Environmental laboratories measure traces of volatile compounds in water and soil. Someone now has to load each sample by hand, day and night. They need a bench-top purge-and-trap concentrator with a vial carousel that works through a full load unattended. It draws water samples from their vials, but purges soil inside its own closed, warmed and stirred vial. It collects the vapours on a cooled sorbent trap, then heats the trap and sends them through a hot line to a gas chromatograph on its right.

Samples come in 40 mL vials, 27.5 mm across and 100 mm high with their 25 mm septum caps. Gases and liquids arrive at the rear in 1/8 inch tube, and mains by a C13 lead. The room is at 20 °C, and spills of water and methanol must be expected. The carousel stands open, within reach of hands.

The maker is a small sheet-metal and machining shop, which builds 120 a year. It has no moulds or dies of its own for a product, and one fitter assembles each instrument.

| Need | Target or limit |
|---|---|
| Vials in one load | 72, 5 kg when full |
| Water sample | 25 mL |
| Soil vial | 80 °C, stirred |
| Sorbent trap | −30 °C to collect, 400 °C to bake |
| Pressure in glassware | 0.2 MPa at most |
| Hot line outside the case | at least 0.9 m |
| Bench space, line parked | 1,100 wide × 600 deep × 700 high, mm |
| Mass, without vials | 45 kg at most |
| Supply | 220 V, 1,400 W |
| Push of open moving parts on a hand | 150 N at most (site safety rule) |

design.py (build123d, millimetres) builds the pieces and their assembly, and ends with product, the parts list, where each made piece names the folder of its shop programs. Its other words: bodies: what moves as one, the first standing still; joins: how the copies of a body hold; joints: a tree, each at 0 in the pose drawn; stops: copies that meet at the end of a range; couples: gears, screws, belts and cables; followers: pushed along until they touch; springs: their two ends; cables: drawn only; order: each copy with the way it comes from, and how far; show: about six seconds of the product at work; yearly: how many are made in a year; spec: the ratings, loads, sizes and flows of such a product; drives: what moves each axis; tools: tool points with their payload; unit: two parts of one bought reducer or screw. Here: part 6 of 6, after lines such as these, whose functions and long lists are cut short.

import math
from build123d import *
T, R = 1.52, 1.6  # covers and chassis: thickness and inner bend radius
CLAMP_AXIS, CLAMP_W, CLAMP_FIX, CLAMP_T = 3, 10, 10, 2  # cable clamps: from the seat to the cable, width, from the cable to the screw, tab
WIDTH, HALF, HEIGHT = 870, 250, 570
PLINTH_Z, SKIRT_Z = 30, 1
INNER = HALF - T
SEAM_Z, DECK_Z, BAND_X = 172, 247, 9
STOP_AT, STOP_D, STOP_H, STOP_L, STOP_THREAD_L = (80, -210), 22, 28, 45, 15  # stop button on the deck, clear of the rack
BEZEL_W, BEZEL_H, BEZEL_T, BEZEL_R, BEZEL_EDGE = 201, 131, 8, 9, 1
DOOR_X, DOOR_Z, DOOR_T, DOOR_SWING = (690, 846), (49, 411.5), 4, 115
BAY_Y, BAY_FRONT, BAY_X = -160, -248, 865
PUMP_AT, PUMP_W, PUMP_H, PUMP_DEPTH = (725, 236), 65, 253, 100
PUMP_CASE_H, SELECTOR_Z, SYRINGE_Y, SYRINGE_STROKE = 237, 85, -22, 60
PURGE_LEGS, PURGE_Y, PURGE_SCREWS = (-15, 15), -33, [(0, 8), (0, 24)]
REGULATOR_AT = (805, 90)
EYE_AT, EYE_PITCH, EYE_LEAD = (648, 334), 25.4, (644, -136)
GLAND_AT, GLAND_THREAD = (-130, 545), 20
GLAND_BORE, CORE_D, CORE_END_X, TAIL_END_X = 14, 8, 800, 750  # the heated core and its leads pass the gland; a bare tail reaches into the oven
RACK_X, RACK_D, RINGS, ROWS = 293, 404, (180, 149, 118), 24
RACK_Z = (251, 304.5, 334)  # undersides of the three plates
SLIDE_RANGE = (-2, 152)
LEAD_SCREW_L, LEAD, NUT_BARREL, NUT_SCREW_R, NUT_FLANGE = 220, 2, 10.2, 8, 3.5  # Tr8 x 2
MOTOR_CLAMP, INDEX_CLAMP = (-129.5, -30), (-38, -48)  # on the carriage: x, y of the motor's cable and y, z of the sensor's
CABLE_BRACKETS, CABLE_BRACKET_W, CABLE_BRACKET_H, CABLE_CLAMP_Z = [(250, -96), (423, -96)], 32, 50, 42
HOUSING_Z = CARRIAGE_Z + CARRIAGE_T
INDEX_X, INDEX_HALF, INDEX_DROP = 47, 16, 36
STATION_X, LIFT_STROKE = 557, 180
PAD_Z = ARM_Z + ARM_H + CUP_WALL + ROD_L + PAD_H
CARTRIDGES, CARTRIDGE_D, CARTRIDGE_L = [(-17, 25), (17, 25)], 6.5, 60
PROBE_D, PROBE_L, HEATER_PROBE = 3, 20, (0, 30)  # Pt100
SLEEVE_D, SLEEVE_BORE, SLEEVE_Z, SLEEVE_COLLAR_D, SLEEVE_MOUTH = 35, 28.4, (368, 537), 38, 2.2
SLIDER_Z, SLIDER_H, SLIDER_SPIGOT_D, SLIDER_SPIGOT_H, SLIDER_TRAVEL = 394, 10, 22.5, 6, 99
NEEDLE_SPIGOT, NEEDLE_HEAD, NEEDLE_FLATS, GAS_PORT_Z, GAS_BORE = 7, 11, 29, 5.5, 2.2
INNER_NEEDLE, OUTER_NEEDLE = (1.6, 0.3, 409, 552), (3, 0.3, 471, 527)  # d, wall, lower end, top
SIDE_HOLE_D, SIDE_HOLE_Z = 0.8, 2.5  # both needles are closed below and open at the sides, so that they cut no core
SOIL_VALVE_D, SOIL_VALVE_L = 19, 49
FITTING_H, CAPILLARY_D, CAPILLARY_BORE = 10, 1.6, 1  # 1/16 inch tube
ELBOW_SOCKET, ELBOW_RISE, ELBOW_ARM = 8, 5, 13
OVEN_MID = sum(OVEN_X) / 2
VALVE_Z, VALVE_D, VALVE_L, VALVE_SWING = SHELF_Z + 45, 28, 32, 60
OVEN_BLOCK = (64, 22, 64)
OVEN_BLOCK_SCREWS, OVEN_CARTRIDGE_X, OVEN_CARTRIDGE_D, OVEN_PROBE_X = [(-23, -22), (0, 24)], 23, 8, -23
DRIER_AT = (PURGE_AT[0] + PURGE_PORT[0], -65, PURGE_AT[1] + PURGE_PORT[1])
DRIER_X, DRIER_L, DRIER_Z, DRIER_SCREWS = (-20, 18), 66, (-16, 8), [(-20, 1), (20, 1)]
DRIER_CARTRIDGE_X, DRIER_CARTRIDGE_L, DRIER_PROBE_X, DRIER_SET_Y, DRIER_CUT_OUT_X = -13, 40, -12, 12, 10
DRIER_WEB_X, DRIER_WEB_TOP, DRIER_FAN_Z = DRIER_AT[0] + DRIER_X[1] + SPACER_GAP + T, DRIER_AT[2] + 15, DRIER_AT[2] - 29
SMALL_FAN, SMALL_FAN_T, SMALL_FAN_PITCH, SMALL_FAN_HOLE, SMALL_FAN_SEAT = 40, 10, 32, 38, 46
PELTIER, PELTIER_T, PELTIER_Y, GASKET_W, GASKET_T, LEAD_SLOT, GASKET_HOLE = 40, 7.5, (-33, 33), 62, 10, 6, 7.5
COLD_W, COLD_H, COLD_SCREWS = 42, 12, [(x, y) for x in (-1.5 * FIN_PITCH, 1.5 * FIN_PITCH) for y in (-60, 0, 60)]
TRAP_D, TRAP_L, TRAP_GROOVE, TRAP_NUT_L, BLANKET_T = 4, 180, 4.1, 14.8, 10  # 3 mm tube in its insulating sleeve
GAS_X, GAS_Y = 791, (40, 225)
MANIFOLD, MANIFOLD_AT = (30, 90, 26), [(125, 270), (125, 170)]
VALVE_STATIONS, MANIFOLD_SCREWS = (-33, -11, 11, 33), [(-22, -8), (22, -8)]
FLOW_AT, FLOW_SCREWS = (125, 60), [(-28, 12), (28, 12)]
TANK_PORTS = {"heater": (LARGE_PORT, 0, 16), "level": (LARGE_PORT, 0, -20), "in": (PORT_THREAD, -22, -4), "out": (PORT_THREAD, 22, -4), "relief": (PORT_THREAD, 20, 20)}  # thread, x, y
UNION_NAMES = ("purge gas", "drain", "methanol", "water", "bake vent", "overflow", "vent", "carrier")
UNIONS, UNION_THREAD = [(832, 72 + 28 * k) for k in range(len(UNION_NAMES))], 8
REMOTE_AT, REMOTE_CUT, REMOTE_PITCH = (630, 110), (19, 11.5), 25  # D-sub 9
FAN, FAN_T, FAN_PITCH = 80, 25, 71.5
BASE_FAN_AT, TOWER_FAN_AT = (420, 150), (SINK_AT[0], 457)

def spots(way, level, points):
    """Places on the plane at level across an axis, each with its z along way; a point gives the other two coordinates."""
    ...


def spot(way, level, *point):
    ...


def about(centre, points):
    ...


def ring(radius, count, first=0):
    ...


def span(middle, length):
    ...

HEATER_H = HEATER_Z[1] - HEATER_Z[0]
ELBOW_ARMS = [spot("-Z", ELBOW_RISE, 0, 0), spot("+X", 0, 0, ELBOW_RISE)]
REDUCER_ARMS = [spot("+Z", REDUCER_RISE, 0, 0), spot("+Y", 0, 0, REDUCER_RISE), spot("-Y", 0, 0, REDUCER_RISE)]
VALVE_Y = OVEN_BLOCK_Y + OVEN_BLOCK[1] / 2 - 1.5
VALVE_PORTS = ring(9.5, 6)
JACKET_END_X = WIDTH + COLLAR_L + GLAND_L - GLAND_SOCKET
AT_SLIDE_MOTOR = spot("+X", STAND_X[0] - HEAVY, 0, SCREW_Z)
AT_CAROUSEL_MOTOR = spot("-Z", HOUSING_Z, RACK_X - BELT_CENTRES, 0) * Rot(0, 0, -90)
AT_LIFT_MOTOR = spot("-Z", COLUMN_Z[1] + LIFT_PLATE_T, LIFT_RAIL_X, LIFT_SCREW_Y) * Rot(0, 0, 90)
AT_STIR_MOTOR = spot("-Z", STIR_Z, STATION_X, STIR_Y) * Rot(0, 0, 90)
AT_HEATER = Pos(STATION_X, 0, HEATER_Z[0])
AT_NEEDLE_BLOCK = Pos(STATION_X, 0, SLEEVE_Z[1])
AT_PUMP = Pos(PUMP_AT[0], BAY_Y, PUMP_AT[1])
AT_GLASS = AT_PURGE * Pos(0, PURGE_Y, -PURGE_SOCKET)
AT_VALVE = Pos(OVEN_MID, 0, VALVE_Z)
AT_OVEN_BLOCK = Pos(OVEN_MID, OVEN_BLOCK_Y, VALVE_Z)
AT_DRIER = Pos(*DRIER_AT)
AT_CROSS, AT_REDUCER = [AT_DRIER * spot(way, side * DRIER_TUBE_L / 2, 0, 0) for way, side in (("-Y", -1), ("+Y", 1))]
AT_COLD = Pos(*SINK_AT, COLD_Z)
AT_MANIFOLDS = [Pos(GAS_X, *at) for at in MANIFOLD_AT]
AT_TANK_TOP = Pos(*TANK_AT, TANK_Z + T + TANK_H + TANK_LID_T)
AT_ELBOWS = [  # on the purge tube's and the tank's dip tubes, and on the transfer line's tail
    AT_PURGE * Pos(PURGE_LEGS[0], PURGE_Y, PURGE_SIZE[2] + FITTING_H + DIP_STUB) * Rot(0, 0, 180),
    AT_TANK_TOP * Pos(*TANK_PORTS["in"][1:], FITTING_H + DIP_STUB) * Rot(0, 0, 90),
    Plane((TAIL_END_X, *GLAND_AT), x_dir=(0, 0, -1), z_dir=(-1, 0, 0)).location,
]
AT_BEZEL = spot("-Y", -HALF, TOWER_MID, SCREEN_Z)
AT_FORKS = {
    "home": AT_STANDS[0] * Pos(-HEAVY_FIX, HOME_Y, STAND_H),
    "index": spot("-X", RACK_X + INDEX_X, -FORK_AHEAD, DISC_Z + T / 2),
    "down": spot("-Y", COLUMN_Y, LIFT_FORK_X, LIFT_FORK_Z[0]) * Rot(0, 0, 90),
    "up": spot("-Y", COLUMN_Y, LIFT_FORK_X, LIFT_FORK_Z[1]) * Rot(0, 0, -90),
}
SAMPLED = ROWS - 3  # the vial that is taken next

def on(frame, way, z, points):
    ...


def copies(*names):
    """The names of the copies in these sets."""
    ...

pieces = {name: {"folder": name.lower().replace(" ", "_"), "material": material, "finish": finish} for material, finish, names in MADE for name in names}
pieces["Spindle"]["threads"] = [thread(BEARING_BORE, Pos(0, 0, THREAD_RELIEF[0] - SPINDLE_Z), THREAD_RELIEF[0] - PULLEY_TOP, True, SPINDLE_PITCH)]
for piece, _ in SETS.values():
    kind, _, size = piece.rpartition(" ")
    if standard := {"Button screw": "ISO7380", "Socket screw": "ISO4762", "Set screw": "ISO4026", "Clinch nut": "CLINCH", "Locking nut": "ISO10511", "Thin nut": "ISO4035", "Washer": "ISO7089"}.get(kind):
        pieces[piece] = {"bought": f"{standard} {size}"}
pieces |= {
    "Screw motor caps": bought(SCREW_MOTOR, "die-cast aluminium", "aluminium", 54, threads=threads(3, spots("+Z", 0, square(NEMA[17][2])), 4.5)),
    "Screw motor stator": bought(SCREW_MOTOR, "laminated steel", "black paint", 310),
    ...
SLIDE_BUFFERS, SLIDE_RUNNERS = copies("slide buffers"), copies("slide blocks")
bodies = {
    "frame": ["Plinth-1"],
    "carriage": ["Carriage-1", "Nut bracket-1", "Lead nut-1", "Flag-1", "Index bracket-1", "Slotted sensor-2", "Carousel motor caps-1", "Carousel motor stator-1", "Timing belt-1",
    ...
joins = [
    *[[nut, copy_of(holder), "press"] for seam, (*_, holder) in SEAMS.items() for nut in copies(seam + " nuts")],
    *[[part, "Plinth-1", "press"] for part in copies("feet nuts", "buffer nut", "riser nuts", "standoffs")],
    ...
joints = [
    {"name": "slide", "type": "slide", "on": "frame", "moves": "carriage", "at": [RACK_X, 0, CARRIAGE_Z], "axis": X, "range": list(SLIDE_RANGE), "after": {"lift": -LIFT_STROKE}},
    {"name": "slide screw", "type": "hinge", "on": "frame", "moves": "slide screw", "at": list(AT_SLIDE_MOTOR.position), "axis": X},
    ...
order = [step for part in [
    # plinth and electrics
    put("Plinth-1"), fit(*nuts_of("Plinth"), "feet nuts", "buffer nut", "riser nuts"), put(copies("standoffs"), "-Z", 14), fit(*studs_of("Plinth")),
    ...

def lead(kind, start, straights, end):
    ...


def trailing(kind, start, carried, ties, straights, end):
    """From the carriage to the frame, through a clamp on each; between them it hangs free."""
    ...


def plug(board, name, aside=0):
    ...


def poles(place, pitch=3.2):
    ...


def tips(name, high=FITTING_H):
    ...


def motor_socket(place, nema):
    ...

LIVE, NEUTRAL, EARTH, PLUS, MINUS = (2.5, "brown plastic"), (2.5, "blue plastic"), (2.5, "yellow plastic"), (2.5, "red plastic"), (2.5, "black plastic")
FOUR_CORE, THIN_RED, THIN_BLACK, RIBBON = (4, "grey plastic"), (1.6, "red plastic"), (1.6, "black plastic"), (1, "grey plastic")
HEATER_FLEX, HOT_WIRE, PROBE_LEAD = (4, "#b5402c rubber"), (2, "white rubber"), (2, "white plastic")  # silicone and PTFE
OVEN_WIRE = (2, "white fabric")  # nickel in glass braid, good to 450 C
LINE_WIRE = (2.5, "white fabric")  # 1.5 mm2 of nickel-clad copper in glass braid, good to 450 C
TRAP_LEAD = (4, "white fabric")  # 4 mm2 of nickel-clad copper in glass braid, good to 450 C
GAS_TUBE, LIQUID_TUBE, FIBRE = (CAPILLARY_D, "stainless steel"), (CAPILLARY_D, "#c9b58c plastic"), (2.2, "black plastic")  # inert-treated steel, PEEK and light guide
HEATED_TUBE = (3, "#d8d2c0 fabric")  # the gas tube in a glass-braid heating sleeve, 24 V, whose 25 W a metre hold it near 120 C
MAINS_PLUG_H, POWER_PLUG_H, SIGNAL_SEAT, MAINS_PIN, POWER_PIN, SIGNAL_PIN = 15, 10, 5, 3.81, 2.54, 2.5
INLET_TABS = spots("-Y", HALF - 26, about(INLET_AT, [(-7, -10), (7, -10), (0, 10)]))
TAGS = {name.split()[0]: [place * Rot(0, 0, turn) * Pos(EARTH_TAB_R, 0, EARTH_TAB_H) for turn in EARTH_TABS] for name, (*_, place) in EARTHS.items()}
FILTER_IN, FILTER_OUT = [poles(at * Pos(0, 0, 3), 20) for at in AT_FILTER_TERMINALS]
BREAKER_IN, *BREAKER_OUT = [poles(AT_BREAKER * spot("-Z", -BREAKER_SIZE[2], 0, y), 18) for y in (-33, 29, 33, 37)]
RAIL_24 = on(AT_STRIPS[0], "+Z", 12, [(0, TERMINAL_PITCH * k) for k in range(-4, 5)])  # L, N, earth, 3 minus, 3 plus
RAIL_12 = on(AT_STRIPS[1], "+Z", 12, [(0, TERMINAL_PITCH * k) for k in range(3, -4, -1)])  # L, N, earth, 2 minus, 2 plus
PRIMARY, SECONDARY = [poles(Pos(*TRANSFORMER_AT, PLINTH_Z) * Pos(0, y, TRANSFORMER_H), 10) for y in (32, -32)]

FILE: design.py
FORK_PLUGS = {name: place * spot("-X", -12, 0, 3) for name, place in AT_FORKS.items()}
UNDER_CLAMPS = spots("-Z", PLINTH_Z + CABLE_CLAMP_Z - CLAMP_W / 2, about((-CLAMP_FIX, -CLAMP_AXIS), CABLE_BRACKETS))
MOTOR_TIES = spot("+Y", -85, RACK_X + MOTOR_CLAMP[0], HOUSING_Z + CLAMP_AXIS), UNDER_CLAMPS[0]
INDEX_TIES = spot("+Y", -58, RACK_X + INDEX_X - CLAMP_AXIS, 100), UNDER_CLAMPS[1]
CUT_OUTS = {name: poles(tips(name + " cut-out", 14)[0], 8) for name in ("heater", "oven", "drier", "cold")}
VIAL_ELEMENTS = [poles(AT_HEATER * Pos(*p, HEATER_H)) for p in CARTRIDGES]
OVEN_ELEMENT, DRIER_ELEMENT = poles(AT_OVEN_BLOCK * Pos(OVEN_CARTRIDGE_X, 0, OVEN_BLOCK[2] / 2)), poles(AT_DRIER * spot("+Y", DRIER_L / 2, DRIER_CARTRIDGE_X, 0) * Rot(0, 0, 90))
TANK_ELEMENT = poles(AT_TANK_TOP * Pos(*TANK_PORTS["heater"][1:], 17), 6)
PURGE_MAT = on(AT_GLASS, "+Y", 12, [(PURGE_LEGS[0], z) for z in (-138, -130)])
LINE_LEADS = spots("-X", JACKET_END_X, about(GLAND_AT, ring((CORE_D + GLAND_BORE) / 4, 4)))

PELTIER_LEADS = [poles(AT_COLD * spot("-X", -PELTIER / 2, y, -PELTIER_T / 2), 2.4) for y in PELTIER_Y]
TRAP_AXIS = AT_COLD * Pos(0, 0, COLD_H - TRAP_D / 2)
TRAP_ENDS = [TRAP_AXIS * spot(way, y, 0, 0) for way, y in (("-Y", -TRAP_L / 2), ("+Y", TRAP_L / 2))]
TRAP_NUTS = on(TRAP_AXIS, "+Z", 4, [(0, y) for y in span(0, TRAP_L - 12)])
COILS = [p for at in AT_MANIFOLDS for p in on(at, "-Z", -10, [(MANIFOLD[0] + 19, y) for y in VALVE_STATIONS])]
SOIL_COIL = poles(AT_NEEDLE_BLOCK * spot("+Y", SOIL_VALVE_D / 2, NEEDLE_FLATS / 2 + SOIL_VALVE_L / 2, GAS_PORT_Z), 6)
DRIER_FAN_LEADS = poles(Pos(*DRIER_AT[:2], DRIER_FAN_Z) * spot("+Y", SMALL_FAN / 2, -10, -SMALL_FAN_T / 2))
COMMONS = [poles(p, 10) for at in AT_MANIFOLDS for p in on(at, "+Z", 10, [(MANIFOLD[0] + 19, y) for y in VALVE_STATIONS])]
BASE_FAN_LEADS = poles(spot("-Z", BASE_FAN_AT[1] - FAN / 2, BASE_FAN_AT[0] + 24, INNER - 16))
TOWER_FAN_LEADS = poles(spot("-X", TOWER_FAN_AT[0] - FAN / 2, INNER - 16, TOWER_FAN_AT[1] - 24))
LEVEL_LEADS = poles(AT_TANK_TOP * Pos(*TANK_PORTS["level"][1:], 17))
STOP_CONTACT = poles(spot("-Z", DECK_Z - STOP_L, *STOP_AT), 10)
GAS_IN, TRAP_PORTS, VENTS, GAS_OUT = tips("supply ports"), tips("trap ports"), tips("vent ports"), tips("outlets")
ELBOW_ENDS = [at * ELBOW_ARMS[1] * Pos(0, 0, ELBOW_ARM) for at in AT_ELBOWS]
REAR = dict(zip(UNION_NAMES, spots("-Y", HALF - 14, UNIONS)))
REGULATOR_PORTS = poles(spot("+Y", BAY_Y + T + 45, *REGULATOR_AT), 16)
FLOW_PORTS = [Pos(GAS_X, *FLOW_AT) * spot(way, y, 12.5, 4) for way, y in (("-Y", -52), ("+Y", 52))]
SELECTOR_PORTS = [AT_PUMP * Pos(0, SYRINGE_Y, SELECTOR_Z) * Rot(0, 60 * k, 0) * Pos(0, 0, 27) for k in range(6)]
SIX_PORTS = on(AT_VALVE, "-Y", VALVE_Y - VALVE_L - 8, VALVE_PORTS)
DRIER_IN, DRIER_SOIL, DRIER_BYPASS = [AT_CROSS * arm * Pos(0, 0, ELBOW_ARM) for arm in REDUCER_ARMS]
DRIER_OUT = AT_REDUCER * REDUCER_ARMS[0] * Pos(0, 0, ELBOW_ARM)
SLEEVE_TAGS = [DRIER_SOIL * spot("-X", -4.6, 0, -3), DRIER_OUT * spot("+X", 4.6, 0, -3), DRIER_OUT * spot("-X", -4.6, 0, -3), TRAP_ENDS[0] * spot("+X", 4.6, 0, -3)]  # insulated, tied to the end nuts

# Mains, 220 V 6.5 A: inlet with two-pole switch and 10 A fuse, filter, residual current breaker; from there both supplies and the heater board.
#   The switch cuts all drives and heaters; the stop button on the deck cuts the 24 V to the stepper board alone.
# Earth: the inlet's has a stud of its own on the plinth. Deck, bulkhead, shelf, needle station, tower cover and head cover have a stud and a wire each;
#   the other panels are bonded by their screws. Studs, seams and screw seats are masked from the powder.
# 24 V 25 A, of which 19.5 A are drawn: stepper board (3 A), controller board (4.7 A) and heater board (11.8 A), each behind its fuses.
#   On the heater board a 10 A fuse feeds the transfer line (8.3 A, by two wires of 1.5 mm2), and a 5 A fuse the purge tube's jacket (2.1 A) and the three heating sleeves (1.4 A).
# 12 V 12.5 A: through the heater board, the two cooler modules (8 A) and, with them, the water trap's fan.
# 5 V 24 A: the transformer heats the trap's tube directly, with up to 115 W when it is hot, of which its braid lets 50 to 70 W into the cold block at 400 C.
# Stepper board: one 2.2 A driver each; slide and lift are set to 0.5 A (0.1 N m, or 110 to 140 N on their screws), the carousel to 1.5 A and the stirrer to 1 A.
#   Inputs for home, index, down, up and the vial eye. No motor has a brake or an encoder; both lead screws lock themselves.
#   The ribbon also tells the controller when this board has lost its 24 V. That ends the run, and the drivers stay disabled until a new one is started on the screen.
# Heater board: a watchdog relay, then a solid-state relay each for trap, tank, water trap, oven and vial; transistors for line, purge tube and cooler.
#   Cut-outs: vial 105 C, oven 245 C and water trap 270 C, each in its heater's lead; cold block 105 C, in the watchdog relay's coil.
# Controller board: 24 V and RS-485 to pump and valve actuator, which have their own drivers (the plunger's is set to a quarter of its current); eight solenoids, two fans, screen, flow controller (0 to 5 V each way),
#   pressure, level, six Pt100, the trap's thermocouple and the chromatograph's start and ready lines.
#   A TVS array guards the RS-485 pair at its sockets. The screen's socket is a JST PH, which takes none of the XH plugs beside it.
# Upper manifold, behind the sorbent trap: vent, backflush, outer needle, inner needle.
# Lower manifold, ahead of the water trap: bake vent, dry purge, purge tube, a plugged spare; its relief valve keeps the glass under 0.2 MPa. The eighth solenoid is the soil valve.
#   Purge: purge tube and vent are open. Dry purge: dry purge and vent. Bake: backflush and bake vent, which sweep both traps backwards.
# Selector: needle, purge tube, drain, syringe, hot water, methanol; each liquid has its own port and tube. The needle is rinsed in a blank vial.
# Six-port valve: 0-1, 2-3 and 4-5 are joined for purging and baking, and 1-2, 3-4 and 5-0 for desorbing, which sweeps the trap backwards.
# The heated tubes stay out of the looms, and the only wires that share their grommets are those in silicone, PTFE or glass braid.
cables = [
    # mains
    lead(LIVE, INLET_TABS[0], "y x", FILTER_IN[0]),
    lead(LIVE, FILTER_OUT[0], "z176 x124 z x", BREAKER_IN[0]),
    lead(LIVE, BREAKER_OUT[0][0], "y180 x y", RAIL_24[0]),
    lead(LIVE, BREAKER_OUT[1][0], "y x", plug("heater", "mains", -MAINS_PIN)),
    lead(LIVE, BREAKER_OUT[2][0], "y x", RAIL_12[0]),
    lead(NEUTRAL, INLET_TABS[1], "y z124 x", FILTER_IN[1]),
    lead(NEUTRAL, FILTER_OUT[1], "z172 x140 z x", BREAKER_IN[1]),
    lead(NEUTRAL, BREAKER_OUT[0][1], "y188 z76 y168 x y", RAIL_24[1]),
    lead(NEUTRAL, BREAKER_OUT[1][1], "y x", plug("heater", "mains", MAINS_PIN)),
    lead(NEUTRAL, BREAKER_OUT[2][1], "y192 z68 y x", RAIL_12[1]),
    # earth
    lead(EARTH, INLET_TABS[2], "y204 x88 y x", TAGS["inlet"][2]),
    lead(EARTH, TAGS["inlet"][1], "z73 y x", RAIL_24[2]),
    lead(EARTH, TAGS["inlet"][0], "z64 x120 y x", RAIL_12[2]),
    lead(EARTH, TAGS["base"][2], "z x", TAGS["deck"][1]),
    lead(EARTH, TAGS["base"][1], "z68 y64 x528 y-60 x688 z360 x716 y z", TAGS["bulkhead"][0]),
    lead(EARTH, TAGS["base"][0], "z72 y48 x696 z96 x672 y228 x y", TAGS["tower"][0]),
    lead(EARTH, TAGS["bulkhead"][2], "x704 y124 z352 y92 z437 x728 y x", TAGS["shelf"][2]),
    lead(EARTH, TAGS["bulkhead"][1], "x696 z352 y92 z432 y119 x720 z520 x z", TAGS["station"][2]),
    lead(EARTH, TAGS["station"][1], "y", TAGS["head"][1]),
    # 24 V and 12 V, and the links between the boards
    lead(MINUS, RAIL_24[3], "z76 y x", plug("heater", "24 V", -POWER_PIN)),
    lead(PLUS, RAIL_24[6], "z76 x y", plug("heater", "24 V", POWER_PIN)),
    lead(MINUS, RAIL_24[4], "z76 x512 z40 y z68 x", plug("controller", "24 V", -POWER_PIN)),
    lead(PLUS, RAIL_24[7], "z76 x512 z44 y z68 x", plug("controller", "24 V", POWER_PIN)),
    lead(MINUS, RAIL_24[5], "z76 x260 y120 x352 y-192 x y", plug("stepper", "24 V", -POWER_PIN)),
    lead(PLUS, RAIL_24[8], "z73 y100 x352 y-140 x y", STOP_CONTACT[0]),
    lead(PLUS, STOP_CONTACT[1], "z88 y x", plug("stepper", "24 V", POWER_PIN)),
    lead(MINUS, RAIL_12[3], "z68 x384 y92 x y", plug("heater", "12 V", -POWER_PIN)),
    lead(PLUS, RAIL_12[5], "z72 x372 y92 x y", plug("heater", "12 V", POWER_PIN)),
    lead(RIBBON, plug("controller", "stepper"), "z64 x y", plug("stepper", "controller")),
    lead(RIBBON, plug("controller", "heater"), "z64 y92 x y", plug("heater", "controller")),
    # motors and their sensors
    lead(FOUR_CORE, motor_socket(AT_SLIDE_MOTOR, 17), "z40 y z74 x", plug("stepper", "slide")),
    lead(FOUR_CORE, motor_socket(AT_LIFT_MOTOR, 17), "x735 y-68 x688 z100 x512 y x", plug("stepper", "lift")),
    lead(FOUR_CORE, motor_socket(AT_STIR_MOTOR, 14), "x656 y-100 z472 x696 y-4 z384 y-56 z76 x512 y x", plug("stepper", "stirrer")),
    trailing(FOUR_CORE, motor_socket(AT_CAROUSEL_MOTOR, 23), "x z", MOTOR_TIES, "z36 x y-64 z68 y", plug("stepper", "carousel")),
    trailing(FOUR_CORE, FORK_PLUGS["index"], f"y{INDEX_CLAMP[0]} z", INDEX_TIES, "z44 x z76 y", plug("stepper", "index")),
    lead(FOUR_CORE, FORK_PLUGS["home"], "x106 y x", plug("stepper", "home")),
    lead(FOUR_CORE, FORK_PLUGS["down"], "z40 x748 y-104 z108 x656 y x", plug("stepper", "down")),
    lead(FOUR_CORE, FORK_PLUGS["up"], "z308 x748 y-56 z100 x696 y-104 x536 y x", plug("stepper", "up")),
    lead(FOUR_CORE, spot("+Z", EYE_AT[1] + 15.5, *EYE_LEAD), "z476 y-104 x704 z444 y-44 z392 x736 y-128 x680 z68 x448 y x", plug("stepper", "eye")),
    lead(FIBRE, tips("fibre head", 11)[0], "z385 x y", spot("+Z", EYE_AT[1] + 15.5, EYE_LEAD[0] - 4.5, EYE_LEAD[1])),
    lead(FOUR_CORE, AT_PUMP * spot("+Y", PUMP_DEPTH + 6, 0, -85), "y-38 z68 y-88 x y", plug("controller", "pump")),
    lead(FOUR_CORE, Pos(OVEN_MID, 0, VALVE_Z + 30), "z508 x704 z384 y-56 z100 y z68 x", plug("controller", "valve")),
    # screen, fans, valves and gauges
    lead(FOUR_CORE, AT_BEZEL * spot("-Z", -10, -40, 0), "y-224 x864 y-96 z76 x y", plug("controller", "screen")),
    lead(FOUR_CORE, spot("-Y", INNER - 12, *REMOTE_AT), "y52 x536 y-88 x572 y x", plug("controller", "remote")),
    lead(THIN_BLACK, COILS[0], "z212 y36 x696 y80 z76 x672 y56 x640 z116 x536 y x", plug("controller", "gas valves", -SIGNAL_PIN)),
    lead(THIN_BLACK, COILS[1], "z208 y32 x728 z80 y-92 x y", plug("controller", "gas valves")),
    lead(THIN_BLACK, COILS[2], "z204 y-48 x708 z72 x z88 y", plug("controller", "gas valves", SIGNAL_PIN)),
    lead(THIN_BLACK, COILS[3], "z200 y-72 z64 x712 y-56 x y", plug("controller", "gas valves", 2 * SIGNAL_PIN)),
    lead(THIN_BLACK, COILS[4], "z76 x864 y-100 x672 y x652 z92 x", plug("controller", "bake valves", -SIGNAL_PIN)),
    lead(THIN_BLACK, COILS[5], "z72 y-68 x708 y-52 x y-72 z88 y", plug("controller", "bake valves")),
    lead(THIN_BLACK, COILS[6], "z36 y-96 x724 z68 x632 z84 x y", plug("controller", "bake valves", SIGNAL_PIN)),
    lead(HOT_WIRE, SOIL_COIL[0], "y20 x660 y4 x708 z560 y-40 z404 y-64 x672 z64 y-92 x y", plug("controller", "bake valves", 2 * SIGNAL_PIN)),
    lead(FOUR_CORE, Pos(GAS_X, *FLOW_AT) * spot("+X", 25, -24, 64), "x836 z76 y-76 z108 x y", plug("controller", "flow")),
    lead(FOUR_CORE, tips("pressure sensor", 32)[0], "z204 y32 x732 z76 y-88 x y", plug("controller", "pressure")),
    lead(THIN_RED, plug("controller", "gas valves", -2 * SIGNAL_PIN), "z84 y-52 z68 x708 z287 x y", COMMONS[0][1]),
    lead(THIN_RED, COMMONS[0][0], "z287 y", COMMONS[1][0]),
    lead(THIN_RED, COMMONS[1][1], "z287 y", COMMONS[2][1]),
    lead(THIN_RED, COMMONS[2][0], "z287 y", COMMONS[3][0]),
    lead(THIN_RED, plug("controller", "bake valves", -2 * SIGNAL_PIN), "z62 y-94 z46 x632 z70 x866 y z187 x", COMMONS[4][1]),
    lead(THIN_RED, COMMONS[4][0], "z187 y", COMMONS[5][0]),
    lead(THIN_RED, COMMONS[5][1], "z187 y", COMMONS[6][1]),
    lead(HOT_WIRE, COMMONS[6][0], "z256 y0 z546 x660 z562 x y18 z", SOIL_COIL[1]),
    lead(THIN_RED, BASE_FAN_LEADS[0], "z84 y216 x512 y-92 x y", plug("controller", "base fan", -SIGNAL_PIN / 2)),
    lead(THIN_BLACK, BASE_FAN_LEADS[1], "z80 x512 y-92 x y", plug("controller", "base fan", SIGNAL_PIN / 2)),
    lead(THIN_RED, TOWER_FAN_LEADS[0], "x684 y-33 x700 z396 y-72 x684 z104 y-104 x y", plug("controller", "tower fan", -SIGNAL_PIN / 2)),
    lead(THIN_BLACK, TOWER_FAN_LEADS[1], "x680 y-36 x696 z400 x680 y-60 z78 x z96 y", plug("controller", "tower fan", SIGNAL_PIN / 2)),
    lead(THIN_RED, LEVEL_LEADS[0], "z224 x760 y-108 z104 x z72 y", plug("controller", "level", -SIGNAL_PIN / 2)),
    lead(THIN_BLACK, LEVEL_LEADS[1], "z219 x760 y-72 z104 x z76 y", plug("controller", "level", SIGNAL_PIN / 2)),
    # heaters, those of vial, oven and water trap through their cut-outs, and the cooler
    lead(NEUTRAL, plug("heater", "trap", -MAINS_PIN), "z84 y240 x y", PRIMARY[0]),
    lead(LIVE, plug("heater", "trap", MAINS_PIN), "z80 y244 x y", PRIMARY[1]),
    lead(TRAP_LEAD, SECONDARY[0], "z108 x624 y52 z76 x700 z380 y4 z500 y z535.5 x", TRAP_NUTS[0]),
    lead(TRAP_LEAD, SECONDARY[1], "z100 x576 y52 z68 x700 y84 z535.5 y x", TRAP_NUTS[1]),
    lead(HEATER_FLEX, plug("heater", "tank"), "z72 y128 x656 y92 x z229 y", TANK_ELEMENT[0]),
    lead(HEATER_FLEX, plug("heater", "purge"), "z116 x648 y88 z76 x712 y32 x764 z x", PURGE_MAT[0]),
    lead(HEATER_FLEX, plug("heater", "sleeves", -POWER_PIN), "z132 y-76 z100 x696 z60 x824 y-36 z y", SLEEVE_TAGS[1]),
    lead(HEATER_FLEX, SLEEVE_TAGS[2], "x776 z404 y z", SLEEVE_TAGS[0]),
    lead(HEATER_FLEX, plug("heater", "sleeves", POWER_PIN), "z168 y-68 x648 z108 x680 z404 x768 y4 x832 z y", SLEEVE_TAGS[3]),
    lead(LINE_WIRE, plug("heater", "line", -POWER_PIN), "z88 y46 z68 x784 z408 y-52 x836 z y", LINE_LEADS[0]),
    lead(LINE_WIRE, LINE_LEADS[2], "x820 y-156 z496 y4 x704 z340 y32 z72 y52 x620 y x", plug("heater", "line", POWER_PIN)),
    lead(OVEN_WIRE, plug("heater", "drier", MAINS_PIN), "z64 y52 x780 z387 y-20 x y", CUT_OUTS["drier"][0]),
    lead(OVEN_WIRE, CUT_OUTS["drier"][1], "z388 x y-20 z", DRIER_ELEMENT[1]),
    lead(OVEN_WIRE, DRIER_ELEMENT[0], "y-24 x724 z328 y44 x680 z72 x z88 y", plug("heater", "drier", -MAINS_PIN)),
    lead(OVEN_WIRE, plug("heater", "oven", MAINS_PIN), "z68 y88 x708 z522 x746 y-158 x762 z x", CUT_OUTS["oven"][0]),
    lead(OVEN_WIRE, CUT_OUTS["oven"][1], "y-152 x z502 y", OVEN_ELEMENT[1]),
    lead(OVEN_WIRE, OVEN_ELEMENT[0], "z502 x748 z518 y4 x696 z336 x676 y46 z76 x y", plug("heater", "oven", -MAINS_PIN)),
    lead(HOT_WIRE, plug("heater", "vial", MAINS_PIN), "z64 x656 y88 x712 z408 x728 y-4 x706 z546 x656 y z", CUT_OUTS["heater"][0]),
    lead(HOT_WIRE, CUT_OUTS["heater"][1] * Pos(0, -1.2, 0), "x608 z499 y44 x y", VIAL_ELEMENTS[0][1]),
    lead(HOT_WIRE, VIAL_ELEMENTS[0][0], "z516 y116 x704 y95 z400 x676 y128 z104 y84 z72 x656 z88 y z72 x", plug("heater", "vial", -MAINS_PIN) * Pos(0, -1.2, 0)),
    lead(HOT_WIRE, CUT_OUTS["heater"][1] * Pos(0, 1.2, 0), "x605 z499 y8 x y", VIAL_ELEMENTS[1][1]),
    lead(HOT_WIRE, VIAL_ELEMENTS[1][0], "z516 y112 x700 y88 z88 x672 y56 z72 x z88 y", plug("heater", "vial", -MAINS_PIN) * Pos(0, 1.2, 0)),
    lead(HOT_WIRE, plug("heater", "cooler", -POWER_PIN) * Pos(0, -1.2, 0), "z72 y88 x704 y52 z368 y84 z y68 x720 y", PELTIER_LEADS[0][0]),
    lead(HOT_WIRE, PELTIER_LEADS[0][1], "x720 z428 x680 y88 x696 z92 y104 x680 y82 z76 x y", plug("heater", "cooler", POWER_PIN) * Pos(0, -1.2, 0)),
    lead(HOT_WIRE, plug("heater", "cooler", -POWER_PIN) * Pos(0, 1.2, 0), "z68 y144 z84 y84 z68 x696 z436 y x712 z", PELTIER_LEADS[1][0]),
    lead(HOT_WIRE, PELTIER_LEADS[1][1], "x700 y92 z76 x660 z92 y z68 x", plug("heater", "cooler", POWER_PIN) * Pos(0, 1.2, 0)),
    lead(THIN_RED, plug("heater", "cooler", -POWER_PIN) * Pos(0, 3.4, 0), "z64 y144 x648 z80 y52 x688 y36 z x", DRIER_FAN_LEADS[0]),
    lead(THIN_BLACK, DRIER_FAN_LEADS[1], "y40 x708 z80 y88 x660 y72 z60 y x", plug("heater", "cooler", POWER_PIN) * Pos(0, 3.4, 0)),
    lead(HOT_WIRE, plug("heater", "guard", -SIGNAL_PIN / 2), "z68 x628 y92 x704 y112 z320 y88 z y50 x", CUT_OUTS["cold"][0]),
    lead(HOT_WIRE, CUT_OUTS["cold"][1], "y50 z424 x692 y88 z88 y56 z68 x628 z84 y x", plug("heater", "guard", SIGNAL_PIN / 2)),
    # temperatures
    lead(PROBE_LEAD, tips("heater probe", PROBE_L + 4)[0], "z534 x616 y-4 x692 y-40 z380 x676 y-80 z104 x y", plug("controller", "vial")),
    lead(PROBE_LEAD, tips("oven probe", PROBE_L + 4)[0], "z522 y-44 x700 z408 x672 y-112 z100 x y", plug("controller", "oven")),
    lead(PROBE_LEAD, tips("drier probe", PROBE_L + 4)[0], "y-132 x672 z68 x656 y-180 x y", plug("controller", "drier")),
    lead(PROBE_LEAD, TANK_ELEMENT[1], "z221 x760 y-92 z72 x y", plug("controller", "tank")),
    lead(PROBE_LEAD, PURGE_MAT[1], "y-116 x760 z104 x y", plug("controller", "purge")),
    lead(PROBE_LEAD, LINE_LEADS[3], "x832 y-56 z404 y-128 x672 z76 x656 y x", plug("controller", "line")),
    lead(PROBE_LEAD, TRAP_AXIS * spot("-X", -4, TRAP_L / 2 - 8, 0), "x740 y36 x692 y0 z384 x676 y-100 z104 x z72 y", plug("controller", "trap")),
    # purge gas
    lead(GAS_TUBE, REAR["purge gas"], "y52 x z", REGULATOR_PORTS[1]),
    lead(GAS_TUBE, REGULATOR_PORTS[0], "y56 x828 z x", FLOW_PORTS[0]),
    lead(GAS_TUBE, FLOW_PORTS[1], "y187 x820 z x", GAS_IN[1]),
    lead(GAS_TUBE, tips("supply link")[0], "z140 y192 x812 z x", GAS_IN[0]),
    lead(GAS_TUBE, GAS_OUT[2], "z252 y-152 z392 y x", tips("purge fittings")[1]),
    lead(GAS_TUBE, GAS_OUT[0], "z392 y-6 x704 z x616 y-20 x526 y", tips("needle gas")[0]),
    # soil: through the vial, and hot from there to the water trap
    lead(GAS_TUBE, GAS_OUT[1], "z404 x836 y4 z540 x624 z y-31 x", tips("soil gas")[0]),
    lead(HEATED_TUBE, tips("soil valve", SOIL_VALVE_L)[0], "x772 y-44 z508 x828 z400 y x", DRIER_SOIL),
    # water and rinse: the purge tube is filled and emptied by its dip tube
    lead(LIQUID_TUBE, tips("needle sample")[0], "y32 x660 z532 y0 x696 z380 x y", SELECTOR_PORTS[0]),
    lead(LIQUID_TUBE, SELECTOR_PORTS[1], "x758 y-168 z y", ELBOW_ENDS[0]),
    lead(LIQUID_TUBE, SELECTOR_PORTS[2], "x800 y-164 z200 y224 z x", REAR["drain"]),
    lead(LIQUID_TUBE, SELECTOR_PORTS[4], "x692 z384 x728 y x", tips("tank fittings")[1]),
    lead(LIQUID_TUBE, SELECTOR_PORTS[5], "x692 y-168 z292 x792 z200 y36 z x", REAR["methanol"]),
    lead(LIQUID_TUBE, REAR["water"], "y228 z x", ELBOW_ENDS[1]),
    lead(LIQUID_TUBE, tips("tank relief", 22)[0], "z228 x784 z y229 x", REAR["overflow"]),
    # from the purge tube through both traps to the vent, or to the chromatograph
    lead(GAS_TUBE, tips("purge outlet")[0], "", DRIER_IN),
    lead(HEATED_TUBE, DRIER_OUT, "y20 x828 y-4 z524 x784 y-155 x z", SIX_PORTS[3]),
    lead(HEATED_TUBE, SIX_PORTS[2], "y-156 x788 z520 y-80 x764 z544 x z", TRAP_ENDS[0]),
    lead(GAS_TUBE, TRAP_ENDS[1], "y244 z527.5 x752 y-149 z466 x z", SIX_PORTS[5]),
    lead(GAS_TUBE, SIX_PORTS[4], "y-149 x780 z524 y0 x824 z x", TRAP_PORTS[0]),
    lead(GAS_TUBE, VENTS[0], "z x", REAR["vent"]),
    lead(GAS_TUBE, REAR["carrier"], "y172 z408 y-8 z520 x752 y-149 x z", SIX_PORTS[0]),
    lead(GAS_TUBE, SIX_PORTS[1], "y-152 z525 x y", ELBOW_ENDS[2]),
    # dry purge in, and the bake's gas out
    lead(GAS_TUBE, TRAP_PORTS[1], "y x784 z208 x", DRIER_BYPASS),
    lead(GAS_TUBE, VENTS[1], "z140 x816 y228 z x", REAR["bake vent"]),
]

SCREW_RATIO = 360 / LEAD
product = {
    "name": "Purge-and-trap concentrator with a 72-vial carousel",
    "yearly": 120,
    "pieces": pieces,
    "bodies": bodies,
    "joins": joins,
    "joints": joints,
    "stops": [
        {"joint": "slide", "at": SLIDE_RANGE[0], "between": [SLIDE_RUNNERS[0], SLIDE_BUFFERS[0]]},
        {"joint": "slide", "at": SLIDE_RANGE[1], "between": [SLIDE_RUNNERS[2], SLIDE_BUFFERS[1]]},
        {"joint": "lift", "at": -LIFT_STROKE, "between": ["Lift arm-1", *copies("lower buffer")]},
        {"joint": "lift", "at": 0, "between": [copies("lift blocks")[1], *copies("upper buffer")]},
        {"joint": "vial", "at": 0, "between": ["Sampled vial-1", "Rack floor-1"]},
        *[{"joint": "slider", "at": at, "between": ["Slider pin-1", "Vial sleeve-1"]} for at in (0, SLIDER_TRAVEL)],
        *[{"joint": "syringe", "at": at, "between": ["Syringe plunger-1", "Pump case-1"]} for at in (-SYRINGE_STROKE, 0)],
        {"joint": "door", "at": 0, "between": ["Strike-1", "Door magnet-1"]},
        {"joint": "door", "at": DOOR_SWING, "between": ["Door-1", "Tower front-1"]},
    ],
    "couples": [
        {"follows": "slide screw", "drive": "slide", "ratio": -SCREW_RATIO, "between": ["Lead screw-1", "Lead nut-1"], "unit": True},
        {"follows": "lift screw", "drive": "lift", "ratio": -SCREW_RATIO, "between": ["Lead screw-2", "Lead nut-2"], "unit": True},
        {"follows": "carousel rotor", "drive": "carousel", "between": ["Motor pulley-1", "Spindle pulley-1"], "belt": "Timing belt-1"},
        {"follows": "stirrer rotor", "drive": "stirrer", "between": ["Stirrer pulley-1", "Stirrer hub-1"], "belt": "Round belt-1"},
    ],
    "followers": [
        {"joint": "vial", "between": ["Sampled vial-1", "Lift pad-1"], "toward": -1},
        {"joint": "slider", "between": ["Cap slider-1", "Pierced cap-1"], "toward": -1},
    ],
    "springs": [{"copy": "Slider spring-1", "from": ["slider", [STATION_X, 0, SLIDER_Z + SLIDER_H]], "to": ["frame", [STATION_X, 0, SLEEVE_Z[1] - NEEDLE_SPIGOT]]}],
    "drives": [
        {"joint": "slide", "by": ["Screw motor stator-1", "Lead screw-1"], "rated": 80, "peak": 140, "speed": 30, "brake": False},
        {"joint": "carousel", "by": ["Carousel motor stator-1", "Carousel motor shaft-1"], "rated": 2, "peak": 2.7, "speed": 30, "brake": False},
        {"joint": "lift", "by": ["Screw motor stator-2", "Lead screw-2"], "rated": 100, "peak": 140, "speed": 20, "brake": False},
        {"joint": "stirrer", "by": ["Stirrer motor stator-1", "Stirrer motor shaft-1"], "rated": 0.04, "peak": 0.06, "speed": 6000, "brake": False},
        {"joint": "syringe", "by": ["Pump case-1", "Syringe plunger-1"], "rated": 50, "peak": 73, "speed": 60, "brake": False},
        {"joint": "selector", "by": ["Pump case-1", "Selector rotor-1"], "rated": 0.5, "peak": 0.8, "speed": 240, "brake": False},
        {"joint": "valve", "by": ["Valve actuator-1", "Valve rotor-1"], "rated": 1, "peak": 1.5, "speed": 240, "brake": False},
    ],
    "tools": [{"on": "Rack floor-1", "at": [RACK_X, 0, RACK_Z[1]], "payload_kg": 5}, {"on": "Lift pad-1", "at": [STATION_X, 0, PAD_Z], "payload_kg": 0.07}],
    "cables": cables,
    "order": order,
    "show": [
        {"move": {"lift": -LIFT_STROKE}, "seconds": 0.8},
        {"move": {"carousel": 360 * (ROWS - SAMPLED) / ROWS, "slide": STATION_X - RACK_X - RINGS[0]}, "seconds": 1.2},
        {"move": {"lift": 0}, "seconds": 1.2},
        {"move": {"stirrer": 720, "syringe": -SYRINGE_STROKE}, "seconds": 1},
        {"move": {"selector": 60}, "seconds": 0.3},
        {"move": {"syringe": 0, "valve": VALVE_SWING}, "seconds": 0.6},
        {"move": {"lift": -LIFT_STROKE, "valve": 0}, "seconds": 1},
        {"move": {"carousel": 180, "slide": STATION_X - RACK_X - RINGS[2]}, "seconds": 1.2},
    ],
    "spec": {"size": [None, 2 * HALF + BEZEL_T, None], "grams": 38000, "volts": 220, "watts": 1400,
             "hot": {"Vial heater-1": 90, "Vial heater-2": 90, "Tank heater-1": 90, "Purge heater-1": 90, "Oven heater-1": 220, "Water trap heater-1": 240, "Sorbent trap-1": 400},
             "flows": [{"of": "water", "bar": 2, "in": [STATION_X, 0, INNER_NEEDLE[2] + SIDE_HOLE_Z], "out": list(tips("needle sample", 1)[0].position), "bore": SIDE_HOLE_D},
                       {"of": "helium", "bar": 2, "in": list(tips("purge fittings", 1)[1].position), "out": list(tips("purge outlet", 1)[0].position), "bore": CAPILLARY_BORE}]},
}
